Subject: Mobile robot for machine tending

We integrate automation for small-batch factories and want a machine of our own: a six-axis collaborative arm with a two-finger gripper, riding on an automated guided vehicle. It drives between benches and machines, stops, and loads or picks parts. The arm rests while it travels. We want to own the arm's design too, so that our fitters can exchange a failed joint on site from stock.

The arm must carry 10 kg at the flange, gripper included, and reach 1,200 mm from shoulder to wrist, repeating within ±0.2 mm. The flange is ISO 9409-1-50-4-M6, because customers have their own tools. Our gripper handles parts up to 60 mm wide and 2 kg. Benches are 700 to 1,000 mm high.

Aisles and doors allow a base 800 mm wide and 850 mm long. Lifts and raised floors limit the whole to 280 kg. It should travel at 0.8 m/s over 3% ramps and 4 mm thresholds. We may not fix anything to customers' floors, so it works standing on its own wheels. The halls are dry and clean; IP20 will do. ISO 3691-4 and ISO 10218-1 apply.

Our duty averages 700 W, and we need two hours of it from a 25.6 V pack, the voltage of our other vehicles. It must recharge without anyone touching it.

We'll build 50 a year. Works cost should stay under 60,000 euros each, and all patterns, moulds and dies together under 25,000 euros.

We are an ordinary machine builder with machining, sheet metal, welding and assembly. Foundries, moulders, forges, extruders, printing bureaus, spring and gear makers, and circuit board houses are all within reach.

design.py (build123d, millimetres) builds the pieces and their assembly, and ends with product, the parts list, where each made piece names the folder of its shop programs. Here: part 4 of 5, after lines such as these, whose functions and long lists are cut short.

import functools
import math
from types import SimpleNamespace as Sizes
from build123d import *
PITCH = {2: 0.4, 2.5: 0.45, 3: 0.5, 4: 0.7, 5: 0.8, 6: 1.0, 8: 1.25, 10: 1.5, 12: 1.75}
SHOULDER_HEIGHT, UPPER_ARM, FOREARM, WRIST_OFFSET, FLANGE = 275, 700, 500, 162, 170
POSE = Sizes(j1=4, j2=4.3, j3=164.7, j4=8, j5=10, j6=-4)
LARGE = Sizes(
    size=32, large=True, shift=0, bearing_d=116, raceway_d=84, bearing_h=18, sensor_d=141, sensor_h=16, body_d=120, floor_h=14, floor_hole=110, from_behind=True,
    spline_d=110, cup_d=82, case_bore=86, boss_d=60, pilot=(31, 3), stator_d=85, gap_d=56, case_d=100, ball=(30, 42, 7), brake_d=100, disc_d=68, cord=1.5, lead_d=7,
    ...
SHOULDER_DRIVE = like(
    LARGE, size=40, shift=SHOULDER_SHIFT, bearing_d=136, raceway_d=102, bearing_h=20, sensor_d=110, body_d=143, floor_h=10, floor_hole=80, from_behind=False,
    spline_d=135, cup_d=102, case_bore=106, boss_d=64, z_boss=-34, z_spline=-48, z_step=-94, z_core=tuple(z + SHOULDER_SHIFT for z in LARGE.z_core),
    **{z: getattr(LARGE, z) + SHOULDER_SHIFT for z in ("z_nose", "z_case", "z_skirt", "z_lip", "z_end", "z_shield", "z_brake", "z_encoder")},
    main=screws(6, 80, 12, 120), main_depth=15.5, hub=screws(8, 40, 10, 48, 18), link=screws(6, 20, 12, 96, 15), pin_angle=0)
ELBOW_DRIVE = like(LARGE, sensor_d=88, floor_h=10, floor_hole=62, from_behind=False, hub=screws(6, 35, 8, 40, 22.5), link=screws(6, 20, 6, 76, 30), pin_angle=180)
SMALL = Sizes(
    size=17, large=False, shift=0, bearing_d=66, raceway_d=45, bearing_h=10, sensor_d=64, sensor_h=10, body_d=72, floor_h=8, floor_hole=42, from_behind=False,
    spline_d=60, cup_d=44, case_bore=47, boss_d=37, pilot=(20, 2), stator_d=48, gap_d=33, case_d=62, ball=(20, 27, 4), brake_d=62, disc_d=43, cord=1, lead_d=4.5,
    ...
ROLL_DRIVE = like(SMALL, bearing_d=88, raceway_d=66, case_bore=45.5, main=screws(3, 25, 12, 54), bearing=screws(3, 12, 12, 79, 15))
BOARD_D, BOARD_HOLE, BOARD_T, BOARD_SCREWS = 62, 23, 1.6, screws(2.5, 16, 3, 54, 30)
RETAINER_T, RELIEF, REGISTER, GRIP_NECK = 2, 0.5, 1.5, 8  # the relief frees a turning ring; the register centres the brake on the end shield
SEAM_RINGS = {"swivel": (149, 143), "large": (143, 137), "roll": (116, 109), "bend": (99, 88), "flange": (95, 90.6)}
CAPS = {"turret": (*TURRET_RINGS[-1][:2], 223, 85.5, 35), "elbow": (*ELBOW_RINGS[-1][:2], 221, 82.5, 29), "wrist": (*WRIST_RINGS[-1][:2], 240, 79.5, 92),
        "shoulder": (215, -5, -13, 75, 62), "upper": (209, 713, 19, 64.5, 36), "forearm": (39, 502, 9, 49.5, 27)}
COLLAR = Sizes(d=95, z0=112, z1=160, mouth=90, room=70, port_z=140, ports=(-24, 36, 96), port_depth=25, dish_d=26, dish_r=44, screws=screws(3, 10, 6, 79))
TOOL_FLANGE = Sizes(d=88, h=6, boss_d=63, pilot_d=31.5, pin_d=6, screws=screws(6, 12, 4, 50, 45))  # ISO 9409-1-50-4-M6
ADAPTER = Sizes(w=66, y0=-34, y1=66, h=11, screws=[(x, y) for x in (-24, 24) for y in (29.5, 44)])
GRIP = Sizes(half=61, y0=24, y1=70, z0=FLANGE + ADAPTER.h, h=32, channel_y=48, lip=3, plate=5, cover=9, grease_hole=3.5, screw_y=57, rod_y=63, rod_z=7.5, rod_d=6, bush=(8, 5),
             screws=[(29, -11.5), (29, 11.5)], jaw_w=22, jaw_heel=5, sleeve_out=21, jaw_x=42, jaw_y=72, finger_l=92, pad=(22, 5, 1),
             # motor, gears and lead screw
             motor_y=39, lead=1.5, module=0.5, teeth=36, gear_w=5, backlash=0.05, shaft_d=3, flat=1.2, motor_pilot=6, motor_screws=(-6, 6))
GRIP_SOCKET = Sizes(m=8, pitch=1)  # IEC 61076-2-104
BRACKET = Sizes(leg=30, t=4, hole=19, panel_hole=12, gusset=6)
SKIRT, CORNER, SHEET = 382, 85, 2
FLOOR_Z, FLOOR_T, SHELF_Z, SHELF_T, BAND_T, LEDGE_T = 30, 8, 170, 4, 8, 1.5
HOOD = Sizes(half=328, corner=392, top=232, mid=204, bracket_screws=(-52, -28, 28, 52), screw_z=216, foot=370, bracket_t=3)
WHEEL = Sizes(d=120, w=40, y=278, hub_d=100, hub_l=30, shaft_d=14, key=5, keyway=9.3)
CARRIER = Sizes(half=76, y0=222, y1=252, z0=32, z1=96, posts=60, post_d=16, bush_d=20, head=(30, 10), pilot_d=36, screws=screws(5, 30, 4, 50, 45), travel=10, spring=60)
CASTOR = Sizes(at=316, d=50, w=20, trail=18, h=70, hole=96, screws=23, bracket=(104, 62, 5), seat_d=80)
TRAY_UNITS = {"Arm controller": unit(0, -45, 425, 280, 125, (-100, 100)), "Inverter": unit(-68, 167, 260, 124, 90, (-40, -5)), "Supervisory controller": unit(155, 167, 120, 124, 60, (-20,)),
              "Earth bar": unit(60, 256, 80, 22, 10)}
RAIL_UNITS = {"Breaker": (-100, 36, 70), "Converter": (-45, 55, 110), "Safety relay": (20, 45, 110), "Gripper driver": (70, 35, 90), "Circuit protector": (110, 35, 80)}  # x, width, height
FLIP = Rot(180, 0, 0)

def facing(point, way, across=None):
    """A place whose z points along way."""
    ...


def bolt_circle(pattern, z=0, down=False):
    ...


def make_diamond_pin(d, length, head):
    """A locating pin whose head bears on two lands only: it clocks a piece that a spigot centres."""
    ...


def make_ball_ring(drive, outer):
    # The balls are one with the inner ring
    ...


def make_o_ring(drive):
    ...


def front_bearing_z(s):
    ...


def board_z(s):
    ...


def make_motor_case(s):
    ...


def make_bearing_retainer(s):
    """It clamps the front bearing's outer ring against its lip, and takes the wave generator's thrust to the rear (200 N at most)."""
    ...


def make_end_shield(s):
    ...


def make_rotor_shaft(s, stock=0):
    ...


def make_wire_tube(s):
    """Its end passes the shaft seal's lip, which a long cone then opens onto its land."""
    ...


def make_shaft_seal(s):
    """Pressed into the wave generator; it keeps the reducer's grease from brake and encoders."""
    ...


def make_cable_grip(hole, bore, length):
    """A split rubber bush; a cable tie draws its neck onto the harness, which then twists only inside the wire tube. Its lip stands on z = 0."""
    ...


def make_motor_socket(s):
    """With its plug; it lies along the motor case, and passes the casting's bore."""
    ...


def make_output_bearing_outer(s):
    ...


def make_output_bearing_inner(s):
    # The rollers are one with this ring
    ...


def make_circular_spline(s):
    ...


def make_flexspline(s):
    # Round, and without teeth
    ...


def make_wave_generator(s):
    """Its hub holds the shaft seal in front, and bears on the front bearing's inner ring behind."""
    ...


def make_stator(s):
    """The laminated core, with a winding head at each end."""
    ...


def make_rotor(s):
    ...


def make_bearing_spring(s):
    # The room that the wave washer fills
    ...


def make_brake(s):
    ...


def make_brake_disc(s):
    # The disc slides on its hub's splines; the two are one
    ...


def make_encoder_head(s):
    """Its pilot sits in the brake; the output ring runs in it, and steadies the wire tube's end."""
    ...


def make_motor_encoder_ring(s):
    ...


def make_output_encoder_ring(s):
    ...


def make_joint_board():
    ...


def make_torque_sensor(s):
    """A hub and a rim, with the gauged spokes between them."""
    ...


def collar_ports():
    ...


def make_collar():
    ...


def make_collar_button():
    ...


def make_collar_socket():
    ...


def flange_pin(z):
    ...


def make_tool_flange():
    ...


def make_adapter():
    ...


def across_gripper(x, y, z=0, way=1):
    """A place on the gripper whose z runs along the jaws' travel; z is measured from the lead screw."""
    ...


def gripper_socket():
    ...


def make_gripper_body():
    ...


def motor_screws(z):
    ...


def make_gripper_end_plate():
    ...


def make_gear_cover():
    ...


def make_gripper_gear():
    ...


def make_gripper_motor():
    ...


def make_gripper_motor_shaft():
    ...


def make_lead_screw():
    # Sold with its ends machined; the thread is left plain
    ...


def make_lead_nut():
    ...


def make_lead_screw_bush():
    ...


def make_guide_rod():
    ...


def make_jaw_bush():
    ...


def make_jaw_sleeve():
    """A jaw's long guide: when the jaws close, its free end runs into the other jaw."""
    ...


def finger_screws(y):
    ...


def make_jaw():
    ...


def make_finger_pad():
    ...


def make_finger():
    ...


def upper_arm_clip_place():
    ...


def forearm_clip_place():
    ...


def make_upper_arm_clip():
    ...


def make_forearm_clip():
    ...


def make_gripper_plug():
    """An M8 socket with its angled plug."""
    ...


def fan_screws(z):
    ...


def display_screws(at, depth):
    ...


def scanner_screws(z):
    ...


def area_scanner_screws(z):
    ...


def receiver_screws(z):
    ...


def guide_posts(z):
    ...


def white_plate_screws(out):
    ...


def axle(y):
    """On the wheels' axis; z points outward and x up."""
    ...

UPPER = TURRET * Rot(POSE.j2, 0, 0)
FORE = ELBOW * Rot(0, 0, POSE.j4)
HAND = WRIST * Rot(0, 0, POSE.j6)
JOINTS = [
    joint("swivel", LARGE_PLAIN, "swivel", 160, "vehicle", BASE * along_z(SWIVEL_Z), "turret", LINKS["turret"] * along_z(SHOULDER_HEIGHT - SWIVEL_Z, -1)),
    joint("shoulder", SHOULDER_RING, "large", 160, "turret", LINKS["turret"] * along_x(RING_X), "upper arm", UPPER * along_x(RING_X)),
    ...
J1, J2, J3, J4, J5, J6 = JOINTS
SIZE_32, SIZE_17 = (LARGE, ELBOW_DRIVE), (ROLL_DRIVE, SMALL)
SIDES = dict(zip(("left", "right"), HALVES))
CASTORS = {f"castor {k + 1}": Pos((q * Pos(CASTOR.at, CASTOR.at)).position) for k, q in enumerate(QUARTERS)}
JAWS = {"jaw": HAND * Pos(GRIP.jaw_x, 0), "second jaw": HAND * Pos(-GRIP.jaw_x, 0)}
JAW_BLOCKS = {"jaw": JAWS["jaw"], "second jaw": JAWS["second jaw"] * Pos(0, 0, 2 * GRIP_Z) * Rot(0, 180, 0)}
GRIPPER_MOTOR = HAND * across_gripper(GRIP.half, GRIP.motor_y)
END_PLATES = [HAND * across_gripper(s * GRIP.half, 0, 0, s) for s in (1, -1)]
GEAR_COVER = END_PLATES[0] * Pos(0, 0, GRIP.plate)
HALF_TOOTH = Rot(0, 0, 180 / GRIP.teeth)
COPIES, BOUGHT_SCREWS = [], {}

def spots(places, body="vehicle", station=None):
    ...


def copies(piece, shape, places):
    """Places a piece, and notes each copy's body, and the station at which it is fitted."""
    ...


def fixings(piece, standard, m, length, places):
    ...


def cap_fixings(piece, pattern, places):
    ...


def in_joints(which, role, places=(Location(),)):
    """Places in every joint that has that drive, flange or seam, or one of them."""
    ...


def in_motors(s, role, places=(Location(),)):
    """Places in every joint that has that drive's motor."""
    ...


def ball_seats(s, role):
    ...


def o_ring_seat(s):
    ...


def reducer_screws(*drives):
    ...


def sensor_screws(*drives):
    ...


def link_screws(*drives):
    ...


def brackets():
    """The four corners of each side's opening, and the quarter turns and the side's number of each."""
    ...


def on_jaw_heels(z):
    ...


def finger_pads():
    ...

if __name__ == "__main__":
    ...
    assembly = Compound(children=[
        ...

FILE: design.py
        *copies("Wire tube 32", make_wire_tube(LARGE), in_joints(SIZE_32, "output")),  # Wire tube 32
        *copies("Brake 32", make_brake(LARGE), in_joints(LARGE, "case")),  # Brake 32
        *copies("Brake disc 32", make_brake_disc(LARGE), in_joints(LARGE, "rotor")),  # Brake disc 32
        *cap_fixings("Reducer screw 32, thread lock", LARGE.main, reducer_screws(*SIZE_32)),  # Reducer screw 32, thread lock
        *cap_fixings("Sensor screw 32, thread lock", LARGE.hub, sensor_screws(LARGE)),  # Sensor screw 32, thread lock
        *cap_fixings("Link screw 32, thread lock", LARGE.link, link_screws(LARGE)),  # Link screw 32, thread lock
        *copies("Flexspline 32 elbow", make_flexspline(ELBOW_DRIVE), in_joints(ELBOW_DRIVE, "output")),  # Flexspline 32 elbow
        *copies("Output bearing inner 32 elbow", make_output_bearing_inner(ELBOW_DRIVE), in_joints(ELBOW_DRIVE, "output")),  # Output bearing inner 32 elbow
        *copies("Torque sensor 32 elbow", make_torque_sensor(ELBOW_DRIVE), in_joints(ELBOW_DRIVE, "output")),  # Torque sensor 32 elbow
        *copies("Brake 32 elbow", make_brake(ELBOW_DRIVE), in_joints(ELBOW_DRIVE, "case")),  # Brake 32 elbow
        *copies("Brake disc 32 elbow", make_brake_disc(ELBOW_DRIVE), in_joints(ELBOW_DRIVE, "rotor")),  # Brake disc 32 elbow
        *cap_fixings("Sensor screw 32 elbow, thread lock", ELBOW_DRIVE.hub, sensor_screws(ELBOW_DRIVE)),  # Sensor screw 32 elbow, thread lock
        *cap_fixings("Link screw 32 elbow, thread lock", ELBOW_DRIVE.link, link_screws(ELBOW_DRIVE)),  # Link screw 32 elbow, thread lock
        *copies("Motor case 40", make_motor_case(SHOULDER_DRIVE), in_joints(SHOULDER_DRIVE, "case")),  # Motor case 40
        *copies("O-ring 40", make_o_ring(SHOULDER_DRIVE), in_joints(SHOULDER_DRIVE, "case", o_ring_seat(SHOULDER_DRIVE))),  # O-ring 40
        *copies("Wave generator 40", make_wave_generator(SHOULDER_DRIVE), in_joints(SHOULDER_DRIVE, "rotor")),  # Wave generator 40
        *copies("Circular spline 40", make_circular_spline(SHOULDER_DRIVE), in_joints(SHOULDER_DRIVE, "case")),  # Circular spline 40
        *copies("Flexspline 40", make_flexspline(SHOULDER_DRIVE), in_joints(SHOULDER_DRIVE, "output")),  # Flexspline 40
        *copies("Output bearing outer 40", make_output_bearing_outer(SHOULDER_DRIVE), in_joints(SHOULDER_DRIVE, "case")),  # Output bearing outer 40
        *copies("Output bearing inner 40", make_output_bearing_inner(SHOULDER_DRIVE), in_joints(SHOULDER_DRIVE, "output")),  # Output bearing inner 40
        *copies("Torque sensor 40", make_torque_sensor(SHOULDER_DRIVE), in_joints(SHOULDER_DRIVE, "output")),  # Torque sensor 40
        *copies("Wire tube 40", make_wire_tube(SHOULDER_DRIVE), in_joints(SHOULDER_DRIVE, "output")),  # Wire tube 40
        *copies("Brake 40", make_brake(SHOULDER_DRIVE), in_joints(SHOULDER_DRIVE, "case")),  # Brake 40
        *copies("Brake disc 40", make_brake_disc(SHOULDER_DRIVE), in_joints(SHOULDER_DRIVE, "rotor")),  # Brake disc 40
        *cap_fixings("Reducer screw 40, thread lock", SHOULDER_DRIVE.main, reducer_screws(SHOULDER_DRIVE)),  # Reducer screw 40, thread lock
        *cap_fixings("Sensor screw 40, thread lock", SHOULDER_DRIVE.hub, sensor_screws(SHOULDER_DRIVE)),  # Sensor screw 40, thread lock
        *cap_fixings("Link screw 40, thread lock", SHOULDER_DRIVE.link, link_screws(SHOULDER_DRIVE)),  # Link screw 40, thread lock
        *copies("Motor case 17", make_motor_case(SMALL), in_joints(SIZE_17, "case")),  # Motor case 17
        *copies("O-ring 17", make_o_ring(SMALL), in_joints(SIZE_17, "case", o_ring_seat(SMALL))),  # O-ring 17
        *copies("Wave generator 17", make_wave_generator(SMALL), in_joints(SIZE_17, "rotor")),  # Wave generator 17

        *copies("Circular spline 17", make_circular_spline(SMALL), in_joints(SIZE_17, "case")),  # Circular spline 17
        *copies("Flexspline 17", make_flexspline(SMALL), in_joints(SIZE_17, "output")),  # Flexspline 17
        *copies("Output bearing outer 17", make_output_bearing_outer(SMALL), in_joints(SMALL, "case")),  # Output bearing outer 17
        *copies("Output bearing inner 17", make_output_bearing_inner(SMALL), in_joints(SMALL, "output")),  # Output bearing inner 17
        *copies("Torque sensor 17", make_torque_sensor(SMALL), in_joints(SIZE_17, "output")),  # Torque sensor 17
        *copies("Wire tube 17", make_wire_tube(SMALL), in_joints(SIZE_17, "output")),  # Wire tube 17
        *copies("Brake 17", make_brake(SMALL), in_joints(SIZE_17, "case")),  # Brake 17
        *copies("Brake disc 17", make_brake_disc(SMALL), in_joints(SIZE_17, "rotor")),  # Brake disc 17
        *cap_fixings("Reducer screw 17, thread lock", SMALL.main, reducer_screws(SMALL)),  # Reducer screw 17, thread lock
        *cap_fixings("Sensor screw 17, thread lock", SMALL.hub, sensor_screws(*SIZE_17)),  # Sensor screw 17, thread lock
        *cap_fixings("Link screw 17, thread lock", SMALL.link, link_screws(*SIZE_17)),  # Link screw 17, thread lock
        *copies("Output bearing outer 17 roll", make_output_bearing_outer(ROLL_DRIVE), in_joints(ROLL_DRIVE, "case")),  # Output bearing outer 17 roll
        *copies("Output bearing inner 17 roll", make_output_bearing_inner(ROLL_DRIVE), in_joints(ROLL_DRIVE, "output")),  # Output bearing inner 17 roll
        *cap_fixings("Reducer screw 17 roll, thread lock", ROLL_DRIVE.main, reducer_screws(ROLL_DRIVE)),  # Reducer screw 17 roll, thread lock
        *cap_fixings("Bearing screw, thread lock", ROLL_DRIVE.bearing, in_joints(ROLL_DRIVE, "case", bolt_circle(ROLL_DRIVE.bearing, -ROLL_DRIVE.bearing.m - 0.5))),  # Bearing screw, thread lock
        *copies("Stator 32", make_stator(LARGE), in_motors(LARGE, "case")),  # Stator 32
        *copies("Rotor 32", make_rotor(LARGE), in_motors(LARGE, "rotor")),  # Rotor 32
        *copies("Rotor shaft 32", make_rotor_shaft(LARGE), in_motors(LARGE, "rotor")),  # Rotor shaft 32
        *copies("Bearing retainer 32", make_bearing_retainer(LARGE), in_motors(LARGE, "case")),  # Bearing retainer 32
        *copies("End shield 32", make_end_shield(LARGE), in_motors(LARGE, "case")),  # End shield 32
        *copies("Bearing spring 32", make_bearing_spring(LARGE), in_motors(LARGE, "case")),  # Bearing spring 32
        *copies("Shaft seal 32", make_shaft_seal(LARGE), in_motors(LARGE, "rotor")),  # Shaft seal 32
        *copies("Motor socket 32", make_motor_socket(LARGE), in_motors(LARGE, "case")),  # Motor socket 32
        *copies("Encoder head 32", make_encoder_head(LARGE), in_motors(LARGE, "case")),  # Encoder head 32
        *copies("Motor encoder ring 32", make_motor_encoder_ring(LARGE), in_motors(LARGE, "rotor")),  # Motor encoder ring 32
        *copies("Output encoder ring 32", make_output_encoder_ring(LARGE), in_motors(LARGE, "output")),  # Output encoder ring 32
        *copies("Rotor bearing outer 32", make_ball_ring(LARGE, True), ball_seats(LARGE, "case")),  # Rotor bearing outer 32
        *copies("Rotor bearing inner 32", make_ball_ring(LARGE, False), ball_seats(LARGE, "rotor")),  # Rotor bearing inner 32
        *fixings("Retainer screw 32, thread lock", "ISO10642", LARGE.retainer.m, LARGE.retainer.length, in_motors(LARGE, "case", bolt_circle(LARGE.retainer, front_bearing_z(LARGE) - RETAINER_T, down=True))),  # Retainer screw 32, thread lock
        *cap_fixings("Brake screw 32, thread lock", LARGE.brake, in_motors(LARGE, "case", bolt_circle(LARGE.brake, LARGE.z_brake + 3.5, down=True))),  # Brake screw 32, thread lock
        *copies("Tube grip 32", make_cable_grip(LARGE.tube_bore, LARGE.tube_bore - 2, 5), [(j.at["output"] * Pos(0, 0, LARGE.sensor_h), j.body["output"], j.name) for j in JOINTS if j.drive.large]),  # Tube grip 32
        *copies("Board grip 32", make_cable_grip(BOARD_HOLE, LARGE.tube_bore - 2, BOARD_T + 0.4), in_motors(LARGE, "case", [Pos(0, 0, board_z(LARGE) - BOARD_T) * FLIP])),  # Board grip 32
        *copies("Stator 17", make_stator(SMALL), in_motors(SMALL, "case")),  # Stator 17
        *copies("Rotor 17", make_rotor(SMALL), in_motors(SMALL, "rotor")),  # Rotor 17
        *copies("Rotor shaft 17", make_rotor_shaft(SMALL), in_motors(SMALL, "rotor")),  # Rotor shaft 17
        *copies("Bearing retainer 17", make_bearing_retainer(SMALL), in_motors(SMALL, "case")),  # Bearing retainer 17
        *copies("End shield 17", make_end_shield(SMALL), in_motors(SMALL, "case")),  # End shield 17
        *copies("Bearing spring 17", make_bearing_spring(SMALL), in_motors(SMALL, "case")),  # Bearing spring 17
        *copies("Shaft seal 17", make_shaft_seal(SMALL), in_motors(SMALL, "rotor")),  # Shaft seal 17
        *copies("Motor socket 17", make_motor_socket(SMALL), in_motors(SMALL, "case")),  # Motor socket 17
        *copies("Encoder head 17", make_encoder_head(SMALL), in_motors(SMALL, "case")),  # Encoder head 17
        *copies("Motor encoder ring 17", make_motor_encoder_ring(SMALL), in_motors(SMALL, "rotor")),  # Motor encoder ring 17
        *copies("Output encoder ring 17", make_output_encoder_ring(SMALL), in_motors(SMALL, "output")),  # Output encoder ring 17
        *copies("Rotor bearing outer 17", make_ball_ring(SMALL, True), ball_seats(SMALL, "case")),  # Rotor bearing outer 17
        *copies("Rotor bearing inner 17", make_ball_ring(SMALL, False), ball_seats(SMALL, "rotor")),  # Rotor bearing inner 17
        *fixings("Retainer screw 17, thread lock", "ISO10642", SMALL.retainer.m, SMALL.retainer.length, in_motors(SMALL, "case", bolt_circle(SMALL.retainer, front_bearing_z(SMALL) - RETAINER_T, down=True))),  # Retainer screw 17, thread lock
        *cap_fixings("Brake screw 17, thread lock", SMALL.brake, in_motors(SMALL, "case", bolt_circle(SMALL.brake, SMALL.z_brake + 3.5, down=True))),  # Brake screw 17, thread lock
        *copies("Tube grip 17", make_cable_grip(SMALL.tube_bore, SMALL.tube_bore - 2, 5), [(j.at["output"] * Pos(0, 0, SMALL.sensor_h), j.body["output"], j.name) for j in JOINTS if not j.drive.large]),  # Tube grip 17
        *copies("Board grip 17", make_cable_grip(BOARD_HOLE, SMALL.tube_bore - 2, BOARD_T + 0.4), in_motors(SMALL, "case", [Pos(0, 0, board_z(SMALL) - BOARD_T) * FLIP])),  # Board grip 17
        *copies("Joint board", make_joint_board(), [spot for s in (LARGE, SMALL) for spot in in_motors(s, "case", [Pos(0, 0, board_z(s)) * FLIP])]),  # Joint board
        *cap_fixings("Board screw, nylon lock patch", BOARD_SCREWS, [spot for s in (LARGE, SMALL) for spot in in_motors(s, "case", bolt_circle(BOARD_SCREWS, board_z(s) - BOARD_T, down=True))]),  # Board screw, nylon lock patch
        *copies("Collar", make_collar(), spots([HAND], "hand")),  # Collar
        *copies("Collar button", make_collar_button(), spots([HAND * at for at in collar_ports()[:2]], "hand")),  # Collar button
        *copies("Collar socket", make_collar_socket(), spots([HAND * collar_ports()[2]], "hand")),  # Collar socket
        *copies("Tool flange", make_tool_flange(), spots([HAND], "hand")),  # Tool flange
        *cap_fixings("Flange screw, thread lock", COLLAR.screws, spots([HAND * at for at in bolt_circle(COLLAR.screws, COLLAR.z1 + TOOL_FLANGE.h - 3.2)], "hand")),  # Flange screw, thread lock
        *copies("Flange pin", make_diamond_pin(6, 16, 6), spots([HAND * flange_pin(FLANGE - 6)], "hand")),  # Flange pin
        *copies("Adapter", make_adapter(), spots([HAND], "hand")),  # Adapter
        *cap_fixings("Adapter screw, thread lock", TOOL_FLANGE.screws, spots([HAND * at for at in bolt_circle(TOOL_FLANGE.screws, FLANGE + ADAPTER.h - 6.5)], "hand")),  # Adapter screw, thread lock
        *copies("Gripper body", make_gripper_body(), spots([HAND], "hand")),  # Gripper body
        *fixings("Gripper screw, thread lock", "ISO4762", 3, 12, spots([HAND * Pos(x, y, FLANGE + 4) * FLIP for x, y in ADAPTER.screws], "hand")),  # Gripper screw, thread lock
        *copies("Gripper end plate", make_gripper_end_plate(), [(at, "hand", k) for k, at in enumerate(END_PLATES)]),  # Gripper end plate
        *copies("Lead screw bush", make_lead_screw_bush(), [(at * Pos(GRIP.screw_y, 0), "hand", k) for k, at in enumerate(END_PLATES)]),  # Lead screw bush
        *fixings("End plate screw, thread lock", "ISO4762", 3, 12, spots([END_PLATES[1] * Pos(y, z, GRIP.plate) for y, z in GRIP.screws], "hand")),  # End plate screw, thread lock
        *copies("Gear cover", make_gear_cover(), spots([GEAR_COVER], "hand")),  # Gear cover
        *fixings("Gear cover screw, thread lock", "ISO7380", 3, 20, spots([GEAR_COVER * Pos(y, z, GRIP.cover) for y, z in GRIP.screws], "hand")),  # Gear cover screw, thread lock
        *copies("Guide rod", make_guide_rod(), spots([HAND * across_gripper(0, GRIP.rod_y, s * GRIP.rod_z) for s in (-1, 1)], "hand")),  # Guide rod
        *copies("Gripper motor", make_gripper_motor(), spots([GRIPPER_MOTOR], "hand")),  # Gripper motor
        *copies("Gripper motor shaft", make_gripper_motor_shaft(), spots([GRIPPER_MOTOR], "gripper motor")),  # Gripper motor shaft
        *fixings("Gripper motor screw, thread lock", "ISO4762", 2, 6, spots([END_PLATES[0] * at for at in motor_screws(GRIP.plate - 2.4)], "hand")),  # Gripper motor screw, thread lock
        *copies("Gripper gear", make_gripper_gear(), [(GEAR_COVER * Pos(GRIP.motor_y, 0, 1), "gripper motor", "motor"), (GEAR_COVER * Pos(GRIP.screw_y, 0, 1) * HALF_TOOTH, "lead screw", "screw")]),  # Gripper gear
        *copies("Lead screw", make_lead_screw(), spots([HAND * across_gripper(0, GRIP.screw_y) * HALF_TOOTH], "lead screw")),  # Lead screw
        *copies("Lead nut", make_lead_nut(), [(at * across_gripper(0, GRIP.screw_y, 0, s), name, name) for s, (name, at) in zip((1, -1), JAWS.items())]),  # Lead nut
        *copies("Jaw", make_jaw(), [(at, name, name) for name, at in JAW_BLOCKS.items()]),  # Jaw
        *copies("Jaw sleeve", make_jaw_sleeve(), on_jaw_heels(GRIP.rod_z)),  # Jaw sleeve
        *copies("Jaw bush", make_jaw_bush(), on_jaw_heels(-GRIP.rod_z)),  # Jaw bush
        *copies("Finger pad", make_finger_pad(), finger_pads()),  # Finger pad
        *copies("Finger", make_finger(), [(at, name, name) for name, at in JAWS.items()]),  # Finger
        *fixings("Finger screw, thread lock", "ISO4762", 3, 10, [(at * hole, name, name) for name, at in JAWS.items() for hole in finger_screws(GRIP.jaw_y + 5)]),  # Finger screw, thread lock
        *copies("Gripper plug", make_gripper_plug(), spots([HAND * gripper_socket()], "hand")),  # Gripper plug
        *copies("Upper arm clip", make_upper_arm_clip(), spots([UPPER * upper_arm_clip_place()], "upper arm")),  # Upper arm clip
        *copies("Forearm clip", make_forearm_clip(), spots([FORE * forearm_clip_place()], "forearm")),  # Forearm clip
    ])

    # ============================================================ pieces
    def made(material, finish, folder=None):
        return {"folder": folder, "material": material, "finish": finish}

    def bought(name, finish, grams=None, material=None, *threads):
        extra = {"grams": grams, "material": material, "threads": [t for group in threads for t in group]}
        return {"bought": name, "finish": finish, **{k: v for k, v in extra.items() if v}}

    def thread(places, m, depth, male=False, pitch=None):
        return [{"male": male, "d": m, "pitch": pitch or PITCH[m], "from": tuple(at.position), "to": tuple((at * Pos(0, 0, -depth)).position)} for at in places]

    def nut(name, m, high, pitch):
        return bought(name, "nickel", None, "brass C360", thread([Pos(0, 0, high)], m, high, pitch=pitch))

    def stud(m, length, pitch):
        return thread([Location()], m, length, True, pitch)

    ALUMINIUM, PROFILE, CAST, STEEL, SHEET_STEEL = "aluminium 6061-T6", "aluminium 6063-T6", "aluminium A356", "mild steel S235", "steel DC01"
    WHITE_PAINT, BLUE, BLACK, GREEN, BOX = "#e8e8e0 paint", "#1747a6 plastic", "#121412 paint", "#0e2412 paint", "dark grey paint"
    back_screws = thread(display_screws(Location(), 0), 3, 5.5)
    pieces = {
        **{screw.name: {"bought": screw.standard} for screw in BOUGHT_SCREWS.values()},
        **{name: made(STEEL, BLACK) for name in ("Floor plate", "Side plate", "Short side plate", "Drive plate", "Shelf ring", "Castor bracket", "Battery runner", "Ballast bar", "Top plate", "Column")},
        **{name: made(SHEET_STEEL, BLACK) for name in ("Hood", "Hood bracket", "Battery guide", "Battery stop")},
        **{name: made(SHEET_STEEL, "#f2f2f2 paint") for name in ("Console", "Right console side", "Left console side", "Cable duct")},
        **{name: made(PROFILE, "aluminium") for name in ("Post", "Bottom rail", "Side rail", "Deck strut", "Top rail", "Deck rail", "Deck beam", "Middle strip", "Front strip", "Rear strip")},
        **{name: made(CAST, WHITE_PAINT) for name in ("Foot", "Turret", "Upper arm", "Elbow", "Forearm", "Wrist")},
        **{name: made("ABS", BLUE) for name in ("Turret cap", "Shoulder cap", "Upper arm cap", "Elbow cap", "Forearm cap", "Wrist cap")},
        "Foot cover": made("ABS", "#e4e3ea plastic"), "Forearm hatch": made("resin", "#e4e3ea paint"),
        **{name: made(ALUMINIUM, WHITE_PAINT) for name in ("Shoulder gear case", "Large ring gear case", "Small ring gear case", "Collar")},
        **{name: made(ALUMINIUM, "aluminium") for name in ("Swivel gear case", "Roll gear case", "Small gear case", "Wheel carrier", "Wheel hub", "Cabinet foot", "Mounting plate", "Adapter", "Gripper body", "Gripper end plate", "Gear cover")},
        **{name: made(ALUMINIUM, "black anodised") for name in ("Jaw", "Finger")},
        **{name: made("stainless steel 304", "stainless steel") for name in ("Ledge", "Ledge corner", "Tool flange")},
        **{f"{name.capitalize()} seam ring": made("rubber NBR", "black rubber") for name in SEAM_RINGS},
        "Corner skirt": made(SHEET_STEEL, GREEN), "White plate": made("ABS", "#e6e6d8 plastic"), "Light band": made("acrylic", "#5c9c48 plastic"),
        "Front panel": made("aluminium 5052-H32", "#f56a00 paint", "panel"), "Side panel": made("aluminium 5052-H32", "#d8d6d0 paint", "panel"),
        "Rear panel": made("aluminium 5052-H32", "#d8d6d0 paint"),
        "Tray": made("galvanised steel DX51D", "zinc steel"), "Post cap": made("ABS", "black plastic"), "Guide post": made("steel C45", "steel"), "Wheel spring": made("spring steel", "steel"),
        "Gripper gear": made("brass C360", "brass"), "Jaw sleeve": made("phosphor bronze", "nickel"), "Finger pad": made("rubber NBR", "black rubber"), "Joint board": made("FR4", "green plastic"),
        **{f"Castor {part}": bought("swivel castor 50 mm, urethane wheel, 120 kg", finish, grams, "mild steel S235", threads)
           for part, finish, grams, threads in (("plate", "zinc steel", 150, []), ("fork", "zinc steel", 130, []), ("wheel", "#d8892b plastic", 70, []))},
        "Guide bush": bought("sintered bronze bush 16 x 20 x 20", "bronze", 15, "sintered bronze"),
        "Wheel motor": bought("brushless planetary gear motor 24 V 200 W, 20:1, 11 N m, with encoder and a brake that holds 24 N m at the output", "black paint", 1900, "steel C45", thread(bolt_circle(CARRIER.screws), 5, 11)),
        "Wheel motor shaft": bought("brushless planetary gear motor 24 V 200 W, 20:1, 11 N m, with encoder and a brake that holds 24 N m at the output", "steel", 200, "steel C45", thread([Pos(0, 0, 29.5)], 6, 16)),
        "Wheel key": bought("parallel key DIN 6885 5 x 5 x 22", "steel", 4, "steel C45"),
        "Tyre": bought("urethane tyre 120 x 40 x 100, 80 Shore A, for bonding", "#2f8a3c plastic", 170, "TPU"),
        "Hub washer": bought("washer DIN 440 M6", "zinc steel", 5, STEEL),
        "Battery": bought("LiFePO4 battery 25.6 V 60 Ah with protection board, thermistor and plug", "#23426e plastic", 15000, "ABS"),
        "Battery pad": bought("self-adhesive foam pad 70 x 18 x 6", "black rubber", 2, "foam"),
        "Thumb screw": bought("knurled thumb screw DIN 464 M6x10, nylon lock patch", "zinc steel", 28, STEEL, stud(6, 10, 1)),
        "Fuse box": bought("fuse box 32 V with main fuse 100 A and five fused ways", "black plastic", 500, "PA6-GF30"),
        "Earth bar": bought("earth bar, six ways, on a base", "brass", 120, "brass C360"), "Earth lug": bought("toothed ring terminal M6 for 6 mm2", "nickel", 3, "copper"),
        "Fan": bought("fan 120 x 25, 24 V 4 W, 120 m3/h, with threaded inserts", "black plastic", 170, "PBT-GF30", thread(fan_screws(0), 4, 10)),
        **{name: bought(f"rubber grommet {size}", "black rubber", None, "rubber EPDM") for name, size in (("Floor grommet", "12 x 8"), ("Deck sleeve", "40 x 33"), ("Riser sleeve", "40 x 98"))},
        **{name: bought("self-adhesive flexible cable clip 8 mm", "light grey plastic", 3, "TPE") for name in ("Upper arm clip", "Forearm clip")},
        "Light strip": bought("self-adhesive LED strip 170 x 8, 24 V 1 W, green", "white plastic", 4, "PC"), "Clinch nut": {"bought": "CLINCH M3"},
        "Shear pin": bought("spring pin ISO 8752 3.5 x 16", "blackened steel", None, "spring steel"),
        "Link pin": bought("diamond locating pin 4 x 12, hardened and ground, shank m6, head f7", "steel", 1, "hardened shaft steel"),
        "Access plug": bought("blanking plug 8 mm", "#e8e8e0 plastic", None, "TPE"),
        "Upper arm plug block": bought("six keyed inline plugs, 250 V 10 A, in a self-adhesive holder", "black plastic", 45, "PA6"),
        "Forearm plug block": bought("four keyed inline plugs, 250 V 3 A, in a self-adhesive holder", "black plastic", 20, "PA6"),
        "Wheel driver": bought("brushless motor driver 24 V 20 A with safe torque off", BOX, 450, ALUMINIUM),
        "Vehicle controller": bought("navigation computer 24 V 25 W with wireless LAN and lamp outputs", BOX, 1200, ALUMINIUM),
        "Contactor": bought("DC contactor 24 V 100 A, with mirror contact", "black plastic", 450, "PA6-GF30"),
        "Charging receiver": bought("inductive charging receiver 24 V 60 A, ferrite back, for flush mounting", "light grey plastic", 2500, "PC",
                                    thread(white_plate_screws(SKIRT - SHEET), 4, 6), thread(receiver_screws(FLOOR_Z), 4, 10)),
        "Handle": bought("recessed pull handle 115 x 46", "#eadfc4 plastic", 30, "ABS"),
        "Blue signal lamp": bought("LED marker lamp 24 V 1 W, blue", "#2a95d0 plastic", 20, "PC", back_screws),
        "Clear signal lamp": bought("LED marker lamp 24 V 1 W, white", "#9aa596 plastic", 20, "PC", back_screws),
        "Corner lamp": bought("LED indicator lamp 24 V 2 W, amber", "#d8b820 plastic", 40, "PC"),
        "Display": bought("status display 3 inch 24 V 2 W", "#6c7f68 plastic", 60, "PC", back_screws),
        "Touch panel": bought("touch panel 170 x 60, 24 V 5 W", "black plastic", 180, "PC", back_screws),
        "Infrared link": bought("infrared data link 24 V 1 W", "black plastic", 40, "PC", back_screws),
        "Main switch": bought("battery isolator switch 32 V 150 A, lockable", "red plastic", 140, "PA6-GF30", back_screws),
        "Laser scanner": bought("safety laser scanner 24 V 6 W, 5 m", "#e8b400 plastic", 450, "PC", thread(scanner_screws(HOOD.top - SHEET), 4, 9)),
        "Scanner window": bought("safety laser scanner 24 V 6 W, 5 m", "black plastic", 50, "PC"),
        "Area scanner": bought("laser scanner 24 V 3 W, 10 m, 270 degrees", "black plastic", 130, "PC", thread(area_scanner_screws(0), 3, 5.5)),
        "Stop button": bought("emergency stop button 22 mm, two channels", "red plastic", 50, "PA6", stud(22, 12, 1)),
        "Stop button nut": nut("panel nut M22x1", 22, 5, 1),
        "Start button": bought("push button 12 mm 24 V", "#2440a0 plastic", 12, "PA6", stud(12, 10, 1)), "Start button nut": nut("panel nut M12x1", 12, 3, 1),
        "Aerial": bought("wireless LAN stub aerial 48 mm, panel mount", "black plastic", 20, "ABS", stud(6, 9, 0.75)), "Aerial nut": nut("panel nut M6x0.75", 6, 2, 0.75),
        "Cable gland": bought("cable gland M16x1.5", "black plastic", 7, "PA6", stud(16, 8, 1.5)), "Gland nut": nut("gland nut M16x1.5", 16, 4, 1.5),
        "Side bumper": bought("safety edge 9 x 18, straight, 24 V", "black rubber", 60, "rubber EPDM"), "Corner bumper": bought("safety edge 9 x 18, corner, 24 V", "black rubber", 58, "rubber EPDM"),
        "T-nut": bought("T-slot nut M6, slot 8", "zinc steel", 8, STEEL, thread([Pos(0, 0, -0.5)], 6, 7.9)),
        "Corner bracket": bought("profile corner bracket 30 x 30 with panel thread M5", "aluminium", 22, "aluminium A380", thread([Pos(BRACKET.panel_hole, BRACKET.panel_hole)], 5, BRACKET.gusset)),
        "Arm controller": bought("robot controller with six servo amplifiers and six brake outputs, 200 V 1 kVA, category 3, with fan", BOX, 10500, SHEET_STEEL),
        "Inverter": bought("sine inverter 24 V to 200 V 1.5 kVA, with fan", "#1f4f8f paint", 4200, ALUMINIUM),
        "Supervisory controller": bought("programmable controller 24 V 15 W", "light grey plastic", 900, "PC"),
        "DIN rail": bought("DIN rail EN 60715 35 x 7.5 x 300", "zinc steel", 100, SHEET_STEEL),
        "Breaker": bought("DC circuit breaker 2 pole 80 A", "white plastic", 300, "PA6"), "Converter": bought("DC converter 24 V 240 W", "aluminium", 700, ALUMINIUM),
        "Safety relay": bought("safety relay 24 V, category 3, with direct and delayed outputs", "yellow plastic", 300, "PA6"),
        "Circuit protector": bought("electronic circuit protector 24 V, four ways of 2 A", "light grey plastic", 120, "PA6"), "Gripper driver": bought("DC motor driver 24 V 2 A", "light grey plastic", 150, "PA6"),
        "Foot dowel": {"bought": "ISO2338 8x20"}, "Foot washer": {"bought": "ISO7089 M12"}, "Flange pin": bought("diamond locating pin 6 x 16, hardened and ground, shank m6, head f7", "steel", 3, "hardened shaft steel"),
        "Foot socket": bought("robot harness connector, 50 pins, keyed", "light grey plastic", 250, "PA6-GF30"),
        "Collar button": bought("teach push button 12 mm 24 V", "stainless steel", 14, "stainless steel 304", stud(12, 8, 1)),
        "Collar socket": bought("tool socket M12, 8 pins", "nickel", 20, "brass C360", stud(12, 8, 1)),
        "Lead screw bush": bought("sintered bronze bush 4 x 7 x 5", "bronze", 1, "sintered bronze"), "Guide rod": bought("ground shaft 6 x 132", "steel", 28, "hardened shaft steel"),
        "Jaw bush": bought("self-lubricating polymer bush 6 x 8 x 5", "dark grey plastic", None, "acetal (POM)"),
        "Gripper motor": bought("gear motor 16 mm 24 V 10 W, 29:1, with encoder", "black paint", 55, "steel C45", thread([Pos(0, y, 0) for y in GRIP.motor_screws], 2, 4.5)),
        "Gripper motor shaft": bought("gear motor 16 mm 24 V 10 W, 29:1, with encoder", "steel", None, "steel C45"),
        "Lead screw": bought("lead screw Tr6x1.5, right and left hand, with nuts", "steel", 26, "stainless steel 304"),
        "Lead nut": bought("lead screw Tr6x1.5, right and left hand, with nuts", "bronze", 4, "phosphor bronze"),
        "Gripper plug": bought("M8 socket with angled plug, 6 pins", "black plastic", 12, "PA6", stud(GRIP_SOCKET.m, 6, GRIP_SOCKET.pitch)),
    }
    for s, motor, ball, stator, rotor in ((LARGE, "frameless servo motor 85 mm, 200 V 750 W, 2.9 N m", 6806, 700, 280), (SMALL, "frameless servo motor 48 mm, 200 V 100 W, 0.45 N m", 6704, 110, 45)):
        n, encoder = s.size, f"dual absolute magnetic encoder {s.ring_d} mm, 5 V, two separate RS-485 channels, with bearing"
        pieces |= {
            f"End shield {n}": made(ALUMINIUM, "aluminium"), f"Rotor shaft {n}": made("alloy steel 42CrMo4", "steel"), f"Bearing retainer {n}": made(SHEET_STEEL, "blackened steel"),
            f"Stator {n}": bought(motor, "copper", stator, "steel C45"), f"Rotor {n}": bought(motor, "blackened steel", rotor, "steel C45"),
            f"Encoder head {n}": bought(encoder, "black plastic", 15, "PBT-GF30"), f"Motor encoder ring {n}": bought(encoder, "steel", 6, "steel C45"), f"Output encoder ring {n}": bought(encoder, "steel", 7, "steel C45"),
            f"Rotor bearing outer {n}": bought(f"ball bearing {ball}-2RS", "steel", None, "bearing steel 100Cr6"), f"Rotor bearing inner {n}": bought(f"ball bearing {ball}-2RS", "steel", None, "bearing steel 100Cr6"),
            f"Bearing spring {n}": bought(f"wave washer {s.ball[1] - 0.4:g} x {s.ball[1] - 4}, 3 high when free", "blackened steel", 1, "spring steel"),
            f"Shaft seal {n}": bought("radial shaft seal {} x {} x {}".format(*s.seal), "black rubber", None, "rubber NBR"),
            f"Motor socket {n}": bought(f"motor and brake socket with plug, 6 pins, 250 V {10 if s.large else 3} A, keyed", "black plastic", None, "PA6-GF30"),
            **{f"{name} grip {n}": bought(f"split cable grommet {hole} x {s.tube_bore - 2}, with cable tie", "black rubber", None, "rubber EPDM") for name, hole in (("Tube", s.tube_bore), ("Board", BOARD_HOLE))}}
    # Grams of wave generator, flexspline, circular spline, bearing rings, sensor, brake and disc; the bearing's static rating in kN; the brake's N m
    for n, s, grams, rating, brake in (("32", LARGE, (330, 240, 350, 620, 600, 850, 430, 30), 29, 0.6), ("32 elbow", ELBOW_DRIVE, (330, 250, 350, 620, 620, 380, 430, 30), 29, 1.5),
                                       ("40", SHOULDER_DRIVE, (600, 400, 720, 900, 1050, 600, 430, 30), 42, 2.2), ("17", SMALL, (60, 50, 90, 120, 90, 90, 120, 12), 8, 0.6),
                                       ("17 roll", ROLL_DRIVE, (60, 50, 90, 180, 240, 90, 120, 12), 14, 0.6)):
        g, gear = iter(grams), f"strain wave reducer size {s.size}, high-torque type"
        roller, brake = f"crossed roller bearing {s.bearing_d} x {s.bearing_h}, raceway {s.raceway_d}, C0 {rating} kN, sealed, with bolt holes", f"spring-applied brake 24 V {brake} N m"
        kinds = {
            "Motor case": made(ALUMINIUM, "aluminium"), "Wire tube": made(ALUMINIUM, "aluminium"), "O-ring": {"bought": f"ORING {s.spline_d - 2 * s.cord:g}x{s.cord:g}"},
            "Wave generator": bought(gear, "steel", next(g), "alloy steel 42CrMo4"),
            "Flexspline": bought(gear, "steel", next(g), "alloy steel 42CrMo4", thread(bolt_circle(s.hub, -s.bearing_h), s.hub.m, -s.z_boss - s.bearing_h)),
            "Circular spline": bought(gear, "blackened steel", next(g), "alloy steel 42CrMo4"),
            "Output bearing outer": bought(roller, "steel", next(g), "bearing steel 100Cr6"), "Output bearing inner": bought(roller, "steel", next(g), "bearing steel 100Cr6"),
            "Torque sensor": bought(f"joint torque sensor {s.sensor_d} mm, 5 V, two separate RS-485 channels", "#b8a868 paint", next(g), "alloy steel 42CrMo4",
                                    [] if s.from_behind else thread(bolt_circle(s.link, s.sensor_h), s.link.m, s.sensor_h - 1)),
            "Brake": bought(brake, "blackened steel", next(g), "steel C45", thread(bolt_circle(BOARD_SCREWS, s.z_brake, down=True), BOARD_SCREWS.m, 8.1)),
            "Brake disc": bought(brake, "steel", next(g), "steel C45")}
        pieces |= {f"{name} {n}": piece for name, piece in kinds.items() if any(c.piece == f"{name} {n}" for c in COPIES)}
    for name, piece in pieces.items():
        if "material" in piece and "bought" not in piece:
            piece["folder"] = piece["folder"] or name.lower().replace(" ", "_")

    def found(piece, station=...):
        return [c for c in COPIES if c.piece == piece and station in (..., c.station)]

    def one(piece, station=...):
        return found(piece, station)[0].name

    def point(at, x=0, y=0, z=0):
        return tuple(round(v, 3) for v in (at * Pos(x, y, z)).position)

    def way(at, x=0, y=0, z=1):
        return tuple(round(v, 5) + 0 for v in (at * Pos(x, y, z)).position - at.position)

    # ============================================================ joins
    def pairs(a, b, how):
        return [[p.name, q.name, how] for p, q in zip(found(a), found(b))]

    def onto(a, b, how):
        return [[p.name, one(b), how] for p in found(a)]

    joins = [*[join for wall in ("Side plate", "Short side plate") for to in ("Floor plate", "Shelf ring") for join in onto(wall, to, "weld")],
             *onto("Castor bracket", "Floor plate", "weld"), *onto("Battery runner", "Floor plate", "weld"), *onto("Ballast bar", "Floor plate", "weld"),
             *onto("Right console side", "Console", "weld"), *onto("Left console side", "Console", "weld"), *onto("Cable duct", "Console", "weld"),
             *onto("Side bumper", "Floor plate", "glue"), *onto("Corner bumper", "Floor plate", "glue"),
             *[[c.name, one("Wheel carrier", c.station), "press"] for c in found("Guide bush")], *pairs("Tyre", "Wheel hub", "glue"), *pairs("Post cap", "Post", "glue"),
             # The battery's weight and the foam hold it; its guides stop it after 1 mm
             *[[one("Battery"), c.name, "rests"] for c in found("Battery runner")], *pairs("Battery pad", "Battery stop", "glue"), *pairs("Light strip", "Light band", "glue"), *onto("Clinch nut", "Hood", "press"),
             *onto("Floor grommet", "Floor plate", "press"), *onto("Riser sleeve", "Tray", "press"), *onto("Deck sleeve", "Rear strip", "press"),
             *onto("Upper arm clip", "Upper arm", "glue"), *onto("Forearm clip", "Forearm", "glue"),
             *onto("Access plug", "Elbow", "press"), *onto("Upper arm plug block", "Upper arm", "glue"), *onto("Forearm plug block", "Forearm", "glue"),
             *[[one(name), one("DIN rail"), "snap"] for name in RAIL_UNITS], *onto("Foot dowel", "Mounting plate", "press"), *onto("Flange pin", "Adapter", "press"),
             *pairs("Lead screw bush", "Gripper end plate", "press"), *[[rod.name, one("Gripper end plate", 1), "glue"] for rod in found("Guide rod")],
             *pairs("Lead nut", "Jaw", "press"), *pairs("Jaw bush", "Jaw", "press"), *pairs("Jaw sleeve", "Jaw", "glue"), *pairs("Finger pad", "Finger", "glue"),
             [one("Gripper gear", "motor"), one("Gripper motor shaft"), "glue"], [one("Gripper gear", "screw"), one("Lead screw"), "glue"]]
    # Each joint's gear case, the screws that hold it, and the casting in which it sits
    GEAR_CASES = {name: Sizes(case=f"{case} gear case", screws=f"{bolts} gear case screw", casting=casting) for name, case, bolts, casting in (
        ("swivel", "Swivel", "Swivel", "Foot"), ("shoulder", "Shoulder", "Large ring", "Turret"), ("elbow", "Large ring", "Large ring", "Elbow"),
        ("forearm roll", "Roll", "Roll", "Forearm"), ("bend", "Small ring", "Small ring", "Wrist"), ("twist", "Small", "Small", "Wrist"))}

    def sized(name, station):
        """The piece of that name, in the size that the station has."""
        return next(c.piece for c in COPIES if c.station == station and c.piece.startswith(f"{name} ") and c.piece[len(name) + 1].isdigit())

    def part(j, piece, end=None):
        station = (j.name, end) if end else j.name
        return one(sized(piece, station), station)

    for j in JOINTS:
        case, casting = one(GEAR_CASES[j.name].case, j.name), one(GEAR_CASES[j.name].casting)
        joins += [[part(j, a), part(j, b), how] for a, b, how in (
            ("Stator", "Motor case", "glue"), ("Rotor", "Rotor shaft", "glue"), ("Wave generator", "Rotor shaft", "press"), ("Brake disc", "Rotor shaft", "press"),
            ("Motor encoder ring", "Rotor shaft", "glue"), ("Output encoder ring", "Wire tube", "glue"), ("Wire tube", "Torque sensor", "glue"),
            ("Shaft seal", "Wave generator", "press"), ("Motor socket", "Motor case", "glue"), ("Tube grip", "Wire tube", "press"))]
        joins += [[part(j, "Rotor bearing inner", end), part(j, "Rotor shaft"), "press"] for end in ("front", "rear")]
        joins += [[pin.name, host, "press"] for pin in found("Shear pin", j.name) for host in (case, casting)]
        joins += [[one("Link pin", j.name), part(j, "Torque sensor"), "press"], [part(j, "Board grip"), one("Joint board", j.name), "press"],
                  [one(f"{j.seam.capitalize()} seam ring", j.name), one("Turret") if j is J1 else case if j.mount.cone_h else casting, "glue"]]

    # ============================================================ joints and drives
    def hinge(name, on, moves, at, span=None, **more):
        return {"name": name, "type": "hinge", "on": on, "moves": moves, "at": point(at), "axis": way(at), **({"range": span} if span else {}), **more}

    def slide(name, on, moves, at, span, **more):
        return {**hinge(name, on, moves, at, span, **more), "type": "slide"}

    def about(angle):
        return [-180 - angle, 180 - angle]

    CLOSED, OPEN = GRIP.jaw_w / 2 - GRIP.jaw_x, GRIP.half - GRIP.jaw_w / 2 - GRIP.jaw_heel - GRIP.jaw_x
    # Each axis has its whole turn, the elbow from -5 to 355 degrees; the controller keeps the links from one another and from the cabinet.
    joints = [hinge("swivel", "vehicle", "turret", J1.at["case"], about(POSE.j1)), hinge("shoulder", "turret", "upper arm", J2.at["case"], about(POSE.j2)),
              hinge("elbow", "upper arm", "elbow", J3.at["case"], about(POSE.j3 - 5)), hinge("forearm roll", "elbow", "forearm", J4.at["case"] * FLIP, about(POSE.j4)),
              hinge("bend", "forearm", "wrist", J5.at["case"], about(POSE.j5)), hinge("twist", "wrist", "hand", J6.at["case"], about(POSE.j6)),
              *[hinge(j.body["rotor"], j.body["case"], j.body["rotor"], j.at["case"]) for j in JOINTS],
              slide("grip", "hand", "jaw", HAND * across_gripper(GRIP.jaw_x, GRIP.screw_y), [CLOSED, OPEN]),
              slide("second grip", "hand", "second jaw", HAND * across_gripper(-GRIP.jaw_x, GRIP.screw_y, 0, -1), [CLOSED, OPEN]),
              hinge("lead screw", "hand", "lead screw", HAND * across_gripper(0, GRIP.screw_y)), hinge("gripper motor", "hand", "gripper motor", GRIPPER_MOTOR)]
    couples = [{"follows": j.body["rotor"], "drive": j.name, "ratio": j.ratio * (1 if j in (J3, J5) else -1), "between": [part(j, "Wave generator"), part(j, "Flexspline")], "unit": True} for j in JOINTS]
    couples += [{"follows": "lead screw", "drive": "grip", "ratio": -360 / GRIP.lead, "between": [one("Lead screw"), one("Lead nut", "jaw")], "unit": True},
                {"follows": "second grip", "drive": "lead screw", "ratio": -GRIP.lead / 360, "between": [one("Lead nut", "second jaw"), one("Lead screw")], "unit": True},
                {"follows": "gripper motor", "drive": "lead screw", "ratio": -1, "between": [c.name for c in found("Gripper gear")]}]
    # Stretched out with 10 kg, gripper included, the shoulder holds 300 N m.
    #     The controller keeps the tool to 1 m/s and 2.5 m/s2, and stops it at 4 m/s2: with the loaded arm out that is 105 N m of yaw, and 405 N m of tilt.
    #     If power fails, the swivel's brake slips at 137 N m at most, the reducer's friction included, just before the tyres do at 143. The vehicle travels only with the arm folded and braked.
    drives = [{"joint": j.name, "by": [part(j, "Stator"), part(j, "Rotor")], "rated": rated, "peak": peak, "speed": speed, "brake": True}
              for j, (rated, peak, speed) in zip(JOINTS, ((178, 370, 130), (320, 415, 130), (137, 160, 180), (31, 70, 180), (31, 70, 250), (31, 70, 250)))]
    # The two jaws share the screw's force. Their greased sleeves, 48 long, leave 105 N of a jaw's 150 at its pad, which holds parts of 2.5 kg five times over. The screw locks itself.
    drives.append({"joint": "grip", "by": [one("Gripper motor"), one("Gripper motor shaft")], "rated": 150, "peak": 300, "speed": 10})
    stops = [{"joint": name, "at": at, "between": pair} for name, jaw, plate in (("grip", "jaw", 0), ("second grip", "second jaw", 1))
             for at, pair in ((OPEN, [one("Jaw", jaw), one("Gripper end plate", plate)]), (CLOSED, [c.name for c in found("Jaw")]))]
    springs, wheels = [], []
    for name, turn in SIDES.items():
        joints += [slide(f"{name} suspension", "vehicle", f"{name} carrier", turn * guide_posts(CARRIER.z1)[0], [-CARRIER.travel, CARRIER.travel], holds_by="load"),
                   hinge(f"{name} wheel", f"{name} carrier", f"{name} wheel", facing(point(turn * axle(WHEEL.y)), (0, 1, 0)))]
        stops += [{"joint": f"{name} suspension", "at": -CARRIER.travel, "between": [one("Wheel carrier", name), one("Drive plate", name)]},
                  {"joint": f"{name} suspension", "at": CARRIER.travel, "between": [found("Guide bush", name)[2].name, one("Guide post", name)]}]
        drives.append({"joint": f"{name} wheel", "by": [one("Wheel motor", name), one("Wheel motor shaft", name)], "rated": 11, "peak": 22, "speed": 960, "brake": True})
        springs += [{"copy": c.name, "from": [f"{name} carrier", point(c.at)], "to": ["vehicle", point(c.at, z=CARRIER.spring)]} for c in found("Wheel spring", name)]
        wheels.append([f"{name} wheel", one("Tyre", name)])
    for (name, at), wheel in zip(CASTORS.items(), found("Castor wheel")):
        joints += [hinge(name, "vehicle", name, at * Pos(0, 0, CASTOR.h - 8)), hinge(f"{name} wheel", name, f"{name} wheel", wheel.at)]
        wheels.append([f"{name} wheel", wheel.name])

    # ============================================================ order of assembly
    def step(names, direction, travel):
        return {"put": names, "from": direction, "travel": travel}

    def put(piece, station=..., travel=None, own=(0, 0, 1), along=None):
        """Steps for a piece's copies, or for the parts of a bought unit: each comes along its own axis, or all along one line."""
        steps, first = {}, piece if isinstance(piece, str) else piece[0]
        for group in zip(*[found(p, station) for p in ([piece] if first is piece else piece)]):
            steps.setdefault(along or way(group[0].at, *own), []).extend(c.name for c in group)
        return [step(names, direction, travel or BOUGHT_SCREWS[first].length + 15) for direction, names in steps.items()]

    def group(name, steps, direction, travel):
        return [{"group": name, "steps": steps}, step([f"@{name}"], direction, travel)]

    ABOVE, BACK = (0, 0, 1), (0, 0, -1)

    def cartridge(j):
        """Builds a joint drive on the bench, and brings it to its place. Brake hub and wave generator are pressed on while the shaft's other end is free to be backed, and the link's pin into the loose sensor."""
        front = lambda *names, at=j.name: put([sized(name, at) for name in names], at, 190)
        rear = lambda *names, at=j.name: put([sized(name, at) for name in names], at, 190, BACK)
        screwed = lambda name: put(sized(f"{name} screw", j.name), j.name)
        ball, bearing = ("Rotor bearing outer", "Rotor bearing inner"), front("Output bearing outer", "Output bearing inner")
        sensor = group(f"{j.name} sensor", [*front("Torque sensor"), *put("Link pin", j.name, 30, BACK)], way(j.at["case"]), 190)
        steps = [*front("Motor case"), {"put": [part(j, "O-ring")], "in_place": "opened"},  # stretched into its groove
                 *rear(*ball, at=(j.name, "front")), *rear("Bearing retainer"), *screwed("Retainer"), *rear("Stator"), *rear("Rotor shaft"), *rear("Rotor"),
                 *rear(*ball, at=(j.name, "rear")), *rear("Bearing spring"), *rear("End shield"), *rear("Brake", "Brake disc"), *screwed("Brake"),
                 *front("Wave generator"), *front("Shaft seal"), *front("Circular spline"), *front("Flexspline"), *put(GEAR_CASES[j.name].case, j.name, 190),
                 *([*screwed("Reducer"), *bearing, *put("Bearing screw", j.name)] if j.drive.bearing else [*bearing, *screwed("Reducer")]),
                 *sensor, *screwed("Sensor"), *front("Wire tube"), *rear("Encoder head", "Motor encoder ring", "Output encoder ring"),
                 *put(sized("Motor socket", j.name), j.name, 30, (0, -1, 0)), *put("Joint board", j.name, 40), *put("Board screw", j.name),
                 *put(sized("Tube grip", j.name), j.name, 20), *put(sized("Board grip", j.name), j.name, 20)]
        return group(f"{j.name} drive", steps, way(j.at["case"], z=-1 if j.drive.from_behind else 1), 190)

    def fitted(j):
        """The drive, screwed and pinned into its casting."""
        return [*cartridge(j), *put(GEAR_CASES[j.name].screws, j.name), *put("Shear pin", j.name, 40), *put(f"{j.seam.capitalize()} seam ring", j.name, 50)]

    def linked(j, travel):
        return put(sized("Link screw", j.name), j.name, travel)

    def wheel_unit(name):
        steps = [*put("Wheel carrier", name, 100), *put("Guide bush", name, 40), *put(["Wheel motor", "Wheel motor shaft"], name, 120, BACK), *put("Wheel motor screw", name),
                 *put("Wheel key", name, 30, (1, 0, 0)), *put("Wheel hub", name, 60), *put("Tyre", name, 60), *put("Hub washer", name, 30), *put("Hub screw", name)]
        steps += [*put("Wheel spring", name, 120), *put("Guide post", name, 200), *put("Drive plate", name, 60, BACK), *put("Guide post screw", name)]
        return [*group(f"{name} wheel unit", steps, BACK, 200), *put("Drive plate screw", name)]

    def each(names, travel, **how):
        return [s for name in names for s in put(name, travel=travel, **how)]

    def slid_in(station):
        return put("T-nut", station, 600, (-1, 0, 0)) if station != "post" else put("T-nut", station, 520, along=ABOVE)

    def battery_stop(k):
        return {"group": f"battery stop {k}", "steps": [*put("Battery stop", k, 30), *put("Battery pad", k, 20, (-1, 0, 0))]}

    battery = [*put("Battery", travel=600, own=(-1, 0, 0)), battery_stop(1), {"put": ["@battery stop 1"], "path": [(-10, 0, 0), (0, 0, 12), (-170, 0, 0)]},
               {"put": [c.name for c in found("Thumb screw", 1)], "path": [(0, 0, 20), (-170, 0, 0)]}]
    hood = [*put("Hood", travel=100), *put("Clinch nut", travel=20), *each(["Handle", "Blue signal lamp", "Clear signal lamp", "Display", "Infrared link", "Area scanner", "Start button", "Aerial"], 40), *put("Main switch", travel=60), *put("Stop button", "hood", 60),
            *put("Fitting screw"), *put("Inner fitting screw", "hood"), *put("Stop button nut", "hood", 50), *each(["Start button nut", "Aerial nut"], 30),
            *put(["Laser scanner", "Scanner window"], travel=100, own=BACK), *put("Scanner screw")]
    vehicle = [*put("Floor plate", travel=50), *each(["Castor bracket", "Side plate", "Short side plate"], 200), *each(["Battery runner", "Ballast bar"], 200), *put("Shelf ring", travel=50),
               {"put": [one("Vehicle controller")], "path": [(60, 0, 0), (0, 0, 160)]},
               *put(["Castor plate", "Castor fork", "Castor wheel"], travel=80, own=BACK), *put("Castor screw", travel=70),
               *each(["Battery guide", "Wheel driver", "Fuse box", "Contactor"], 220), *put("Guide screw", travel=200), *put("Floor unit screw", travel=200),
               battery_stop(0), step(["@battery stop 0"], ABOVE, 200), *put("Thumb screw", 0, 200), *put("Floor grommet", travel=30), *put("Earth lug", "floor", 200), *put("Earth screw", "floor", 200),
               *put("Column", travel=260), *put("Column screw", "floor"), *each(["Light band", "Light strip", "Ledge", "Ledge corner", "Hood bracket", "Ledge screw", "Hood bracket screw"], 120),
               *group("hood", hood, ABOVE, 120), *put("Hood screw"), *battery, *wheel_unit("left"), *wheel_unit("right"), *put("Charging receiver", travel=60, own=(0, -1, 0)), *put("Receiver screw"),
               *put("Corner skirt", travel=150, own=(0.7071, -0.7071, 0)), *put("White plate", travel=40, own=(0, -1, 0)), *put("Skirt screw"),
               *put("Corner lamp", travel=30), *put("Lamp screw"), *put("Side bumper", travel=30, own=(0, 1, 0)), *put("Corner bumper", travel=100, own=(0.7071, 0.7071, 0)),
               *put("Top plate", travel=50), *put("Column screw", "top")]
    frame = [*put("Cabinet foot", travel=50), *each(["Bottom rail", "Side rail"], 100, along=ABOVE), *slid_in("bottom"), *put("Rail screw"), *put("Deck strut", travel=50), *put("Strut screw", "bottom"),
             *put("Post", travel=100), *put("Post screw"), *slid_in("post")]
    deck = [*put("Middle strip", travel=50, along=ABOVE), *each(["Deck beam", "Front strip", "Rear strip"], 80, along=ABOVE), *slid_in("deck"), *put("Earth lug", "deck", 30), *put("Earth screw", "deck"), *put("Deck sleeve", travel=50),
            *[s for k in (1, 3) for s in group(f"deck rail {k}", [*put("Deck rail", f"top {k}", 50, along=ABOVE), *slid_in(f"top {k}")], (2 - k, 0, 0), 50)], *put("Deck screw")]
    console = [*put("Console", travel=50), *put("Right console side", travel=40, along=(1, 0, 0)), *put("Left console side", travel=40, along=(-1, 0, 0)), *put("Cable duct", travel=40, along=(0, -1, 0)),
               *put("Stop button", "console", 60), *put("Stop button nut", "console", 50), *put("Touch panel", travel=30), *put("Inner fitting screw", "console"), *each(["Cable gland", "Gland nut"], 30)]
    cabinet = [*group("frame", frame, ABOVE, 50), *put("Tray", travel=520), *put("Tray bolt", travel=520), *put("Riser sleeve", travel=520), *each([*TRAY_UNITS, "DIN rail"], 520), *each(RAIL_UNITS, 520), *put("Tray screw", travel=520),
               *group("deck", deck, ABOVE, 100), *put("Strut screw", "top"), *[s for k in (0, 2) for s in group(f"top rail {k}", [*put("Top rail", f"top {k}", 50, along=ABOVE), *slid_in(f"top {k}")], ABOVE, 100)],
               *put("Corner bracket", travel=50), *[{"put": [c.name], "path": [way(c.at, z=32), way(bracket, z=50)]} for k, c in enumerate(found("Bracket screw")) for bracket in [brackets()[k // 2][0]]],
               *put("Post cap", travel=30), *put("Mounting plate", travel=50), *put("Plate screw"), *put("Foot dowel", travel=40)]
    foot = [*put("Foot", travel=50), *put("Foot socket", travel=60), *put("Socket screw"), *put("Shear pin", J1.name, 40), *put("Foot cover", travel=120, own=(0, 1, 0)), *put("Cover screw", None, 90)[1:]]
    turret = [*put("Turret", travel=60, along=ABOVE), *put("Swivel seam ring", travel=30, own=BACK), *cartridge(J1), *linked(J1, 170), *group("foot", foot, BACK, 190), *put("Swivel gear case screw", travel=170)]
    forearm = [*put("Forearm", travel=50), {"put": [one("Forearm plug block")], "path": [way(FORE, 100, 0, 0)]}, *fitted(J4), *put("Elbow", travel=60, own=BACK), *linked(J4, 220), *put("Access plug", travel=20), *fitted(J3)]
    wrist = [*put("Wrist", travel=50), *fitted(J6), *fitted(J5)]
    jaw = lambda name: [*put("Jaw", name, 30), *put("Lead nut", name, 40), *put("Jaw bush", name, 20), *put("Jaw sleeve", name, 60)]
    jaws = [*put("Lead screw", travel=50), *[s for name, sign in zip(JAWS, (1, -1)) for s in group(name, jaw(name), way(HAND, sign, 0, 0), 80)]]
    plate = lambda k: [*put("Gripper end plate", k, 30), *put("Lead screw bush", k, 20)]
    gripper = [*put("Gripper body", travel=50), *put("Adapter", travel=30, own=BACK), *put("Flange pin", travel=30, own=BACK), *put("Gripper screw"), *group("jaws", jaws, way(HAND, 0, 1, 0), 50),
               *group("motor plate", [*plate(0), *put(["Gripper motor", "Gripper motor shaft"], travel=30, own=BACK), *put("Gripper motor screw")], way(HAND, 1, 0, 0), 80),
               *group("far plate", plate(1), way(HAND, -1, 0, 0), 30), *put("End plate screw"), *put("Guide rod", travel=150), *put("Gripper gear", "motor", 30), *put("Gripper gear", "screw", 30), *put("Gear cover", travel=30), *put("Gear cover screw"),
               *put("Finger", travel=30, own=(0, 1, 0)), *put("Finger screw", travel=100), *put("Finger pad", travel=10), *put("Gripper plug", travel=30)]
    arm = [*group("turret", turret, ABOVE, 50), *[{"put": [c.name], "path": [(0, 0, 60), point(c.at, z=-c.at.position.Z)]} for c in found("Foot washer") + found("Foot bolt")],
           *group("console", console, ABOVE, 150), *put("Console screw", travel=130),
           *fitted(J2), *put("Upper arm", travel=60, own=(1, 0, 0)), *linked(J2, 170), {"put": [one("Upper arm plug block")], "path": [way(UPPER, 8, 0, 0), way(UPPER, z=100), way(UPPER, 150, 0, 0)]},
           *group("forearm", forearm, way(UPPER, -1, 0, 0), 60), *linked(J3, 170), *group("wrist", wrist, way(FORE, -1, 0, 0), 60), *linked(J5, 140),
           *put("Collar", travel=50), *linked(J6, 50), *each(["Collar button", "Collar socket", "Tool flange"], 30), *put("Flange screw"),
           *group("gripper", gripper, way(HAND), 40), *put("Adapter screw", travel=60)]
    covers = [*each(["Turret cap", "Shoulder cap", "Upper arm cap", "Elbow cap", "Forearm cap", "Wrist cap"], 50), *[s for name in CAPS for s in put("Cover screw", name, 60)],
              *put("Forearm hatch", travel=30, own=(1, 0, 0)), *put("Cover screw", None, 30)[:1], *each(["Upper arm clip", "Forearm clip"], 30, own=(-1, 0, 0)),
              *each(["Front panel", "Side panel"], 40, own=(0, -1, 0)),
              *group("rear panel", [*put("Rear panel", travel=40, own=(0, -1, 0)), *put("Fan", travel=40, own=BACK), *put("Fan screw")], (0, 1, 0), 60), *put("Panel screw")]
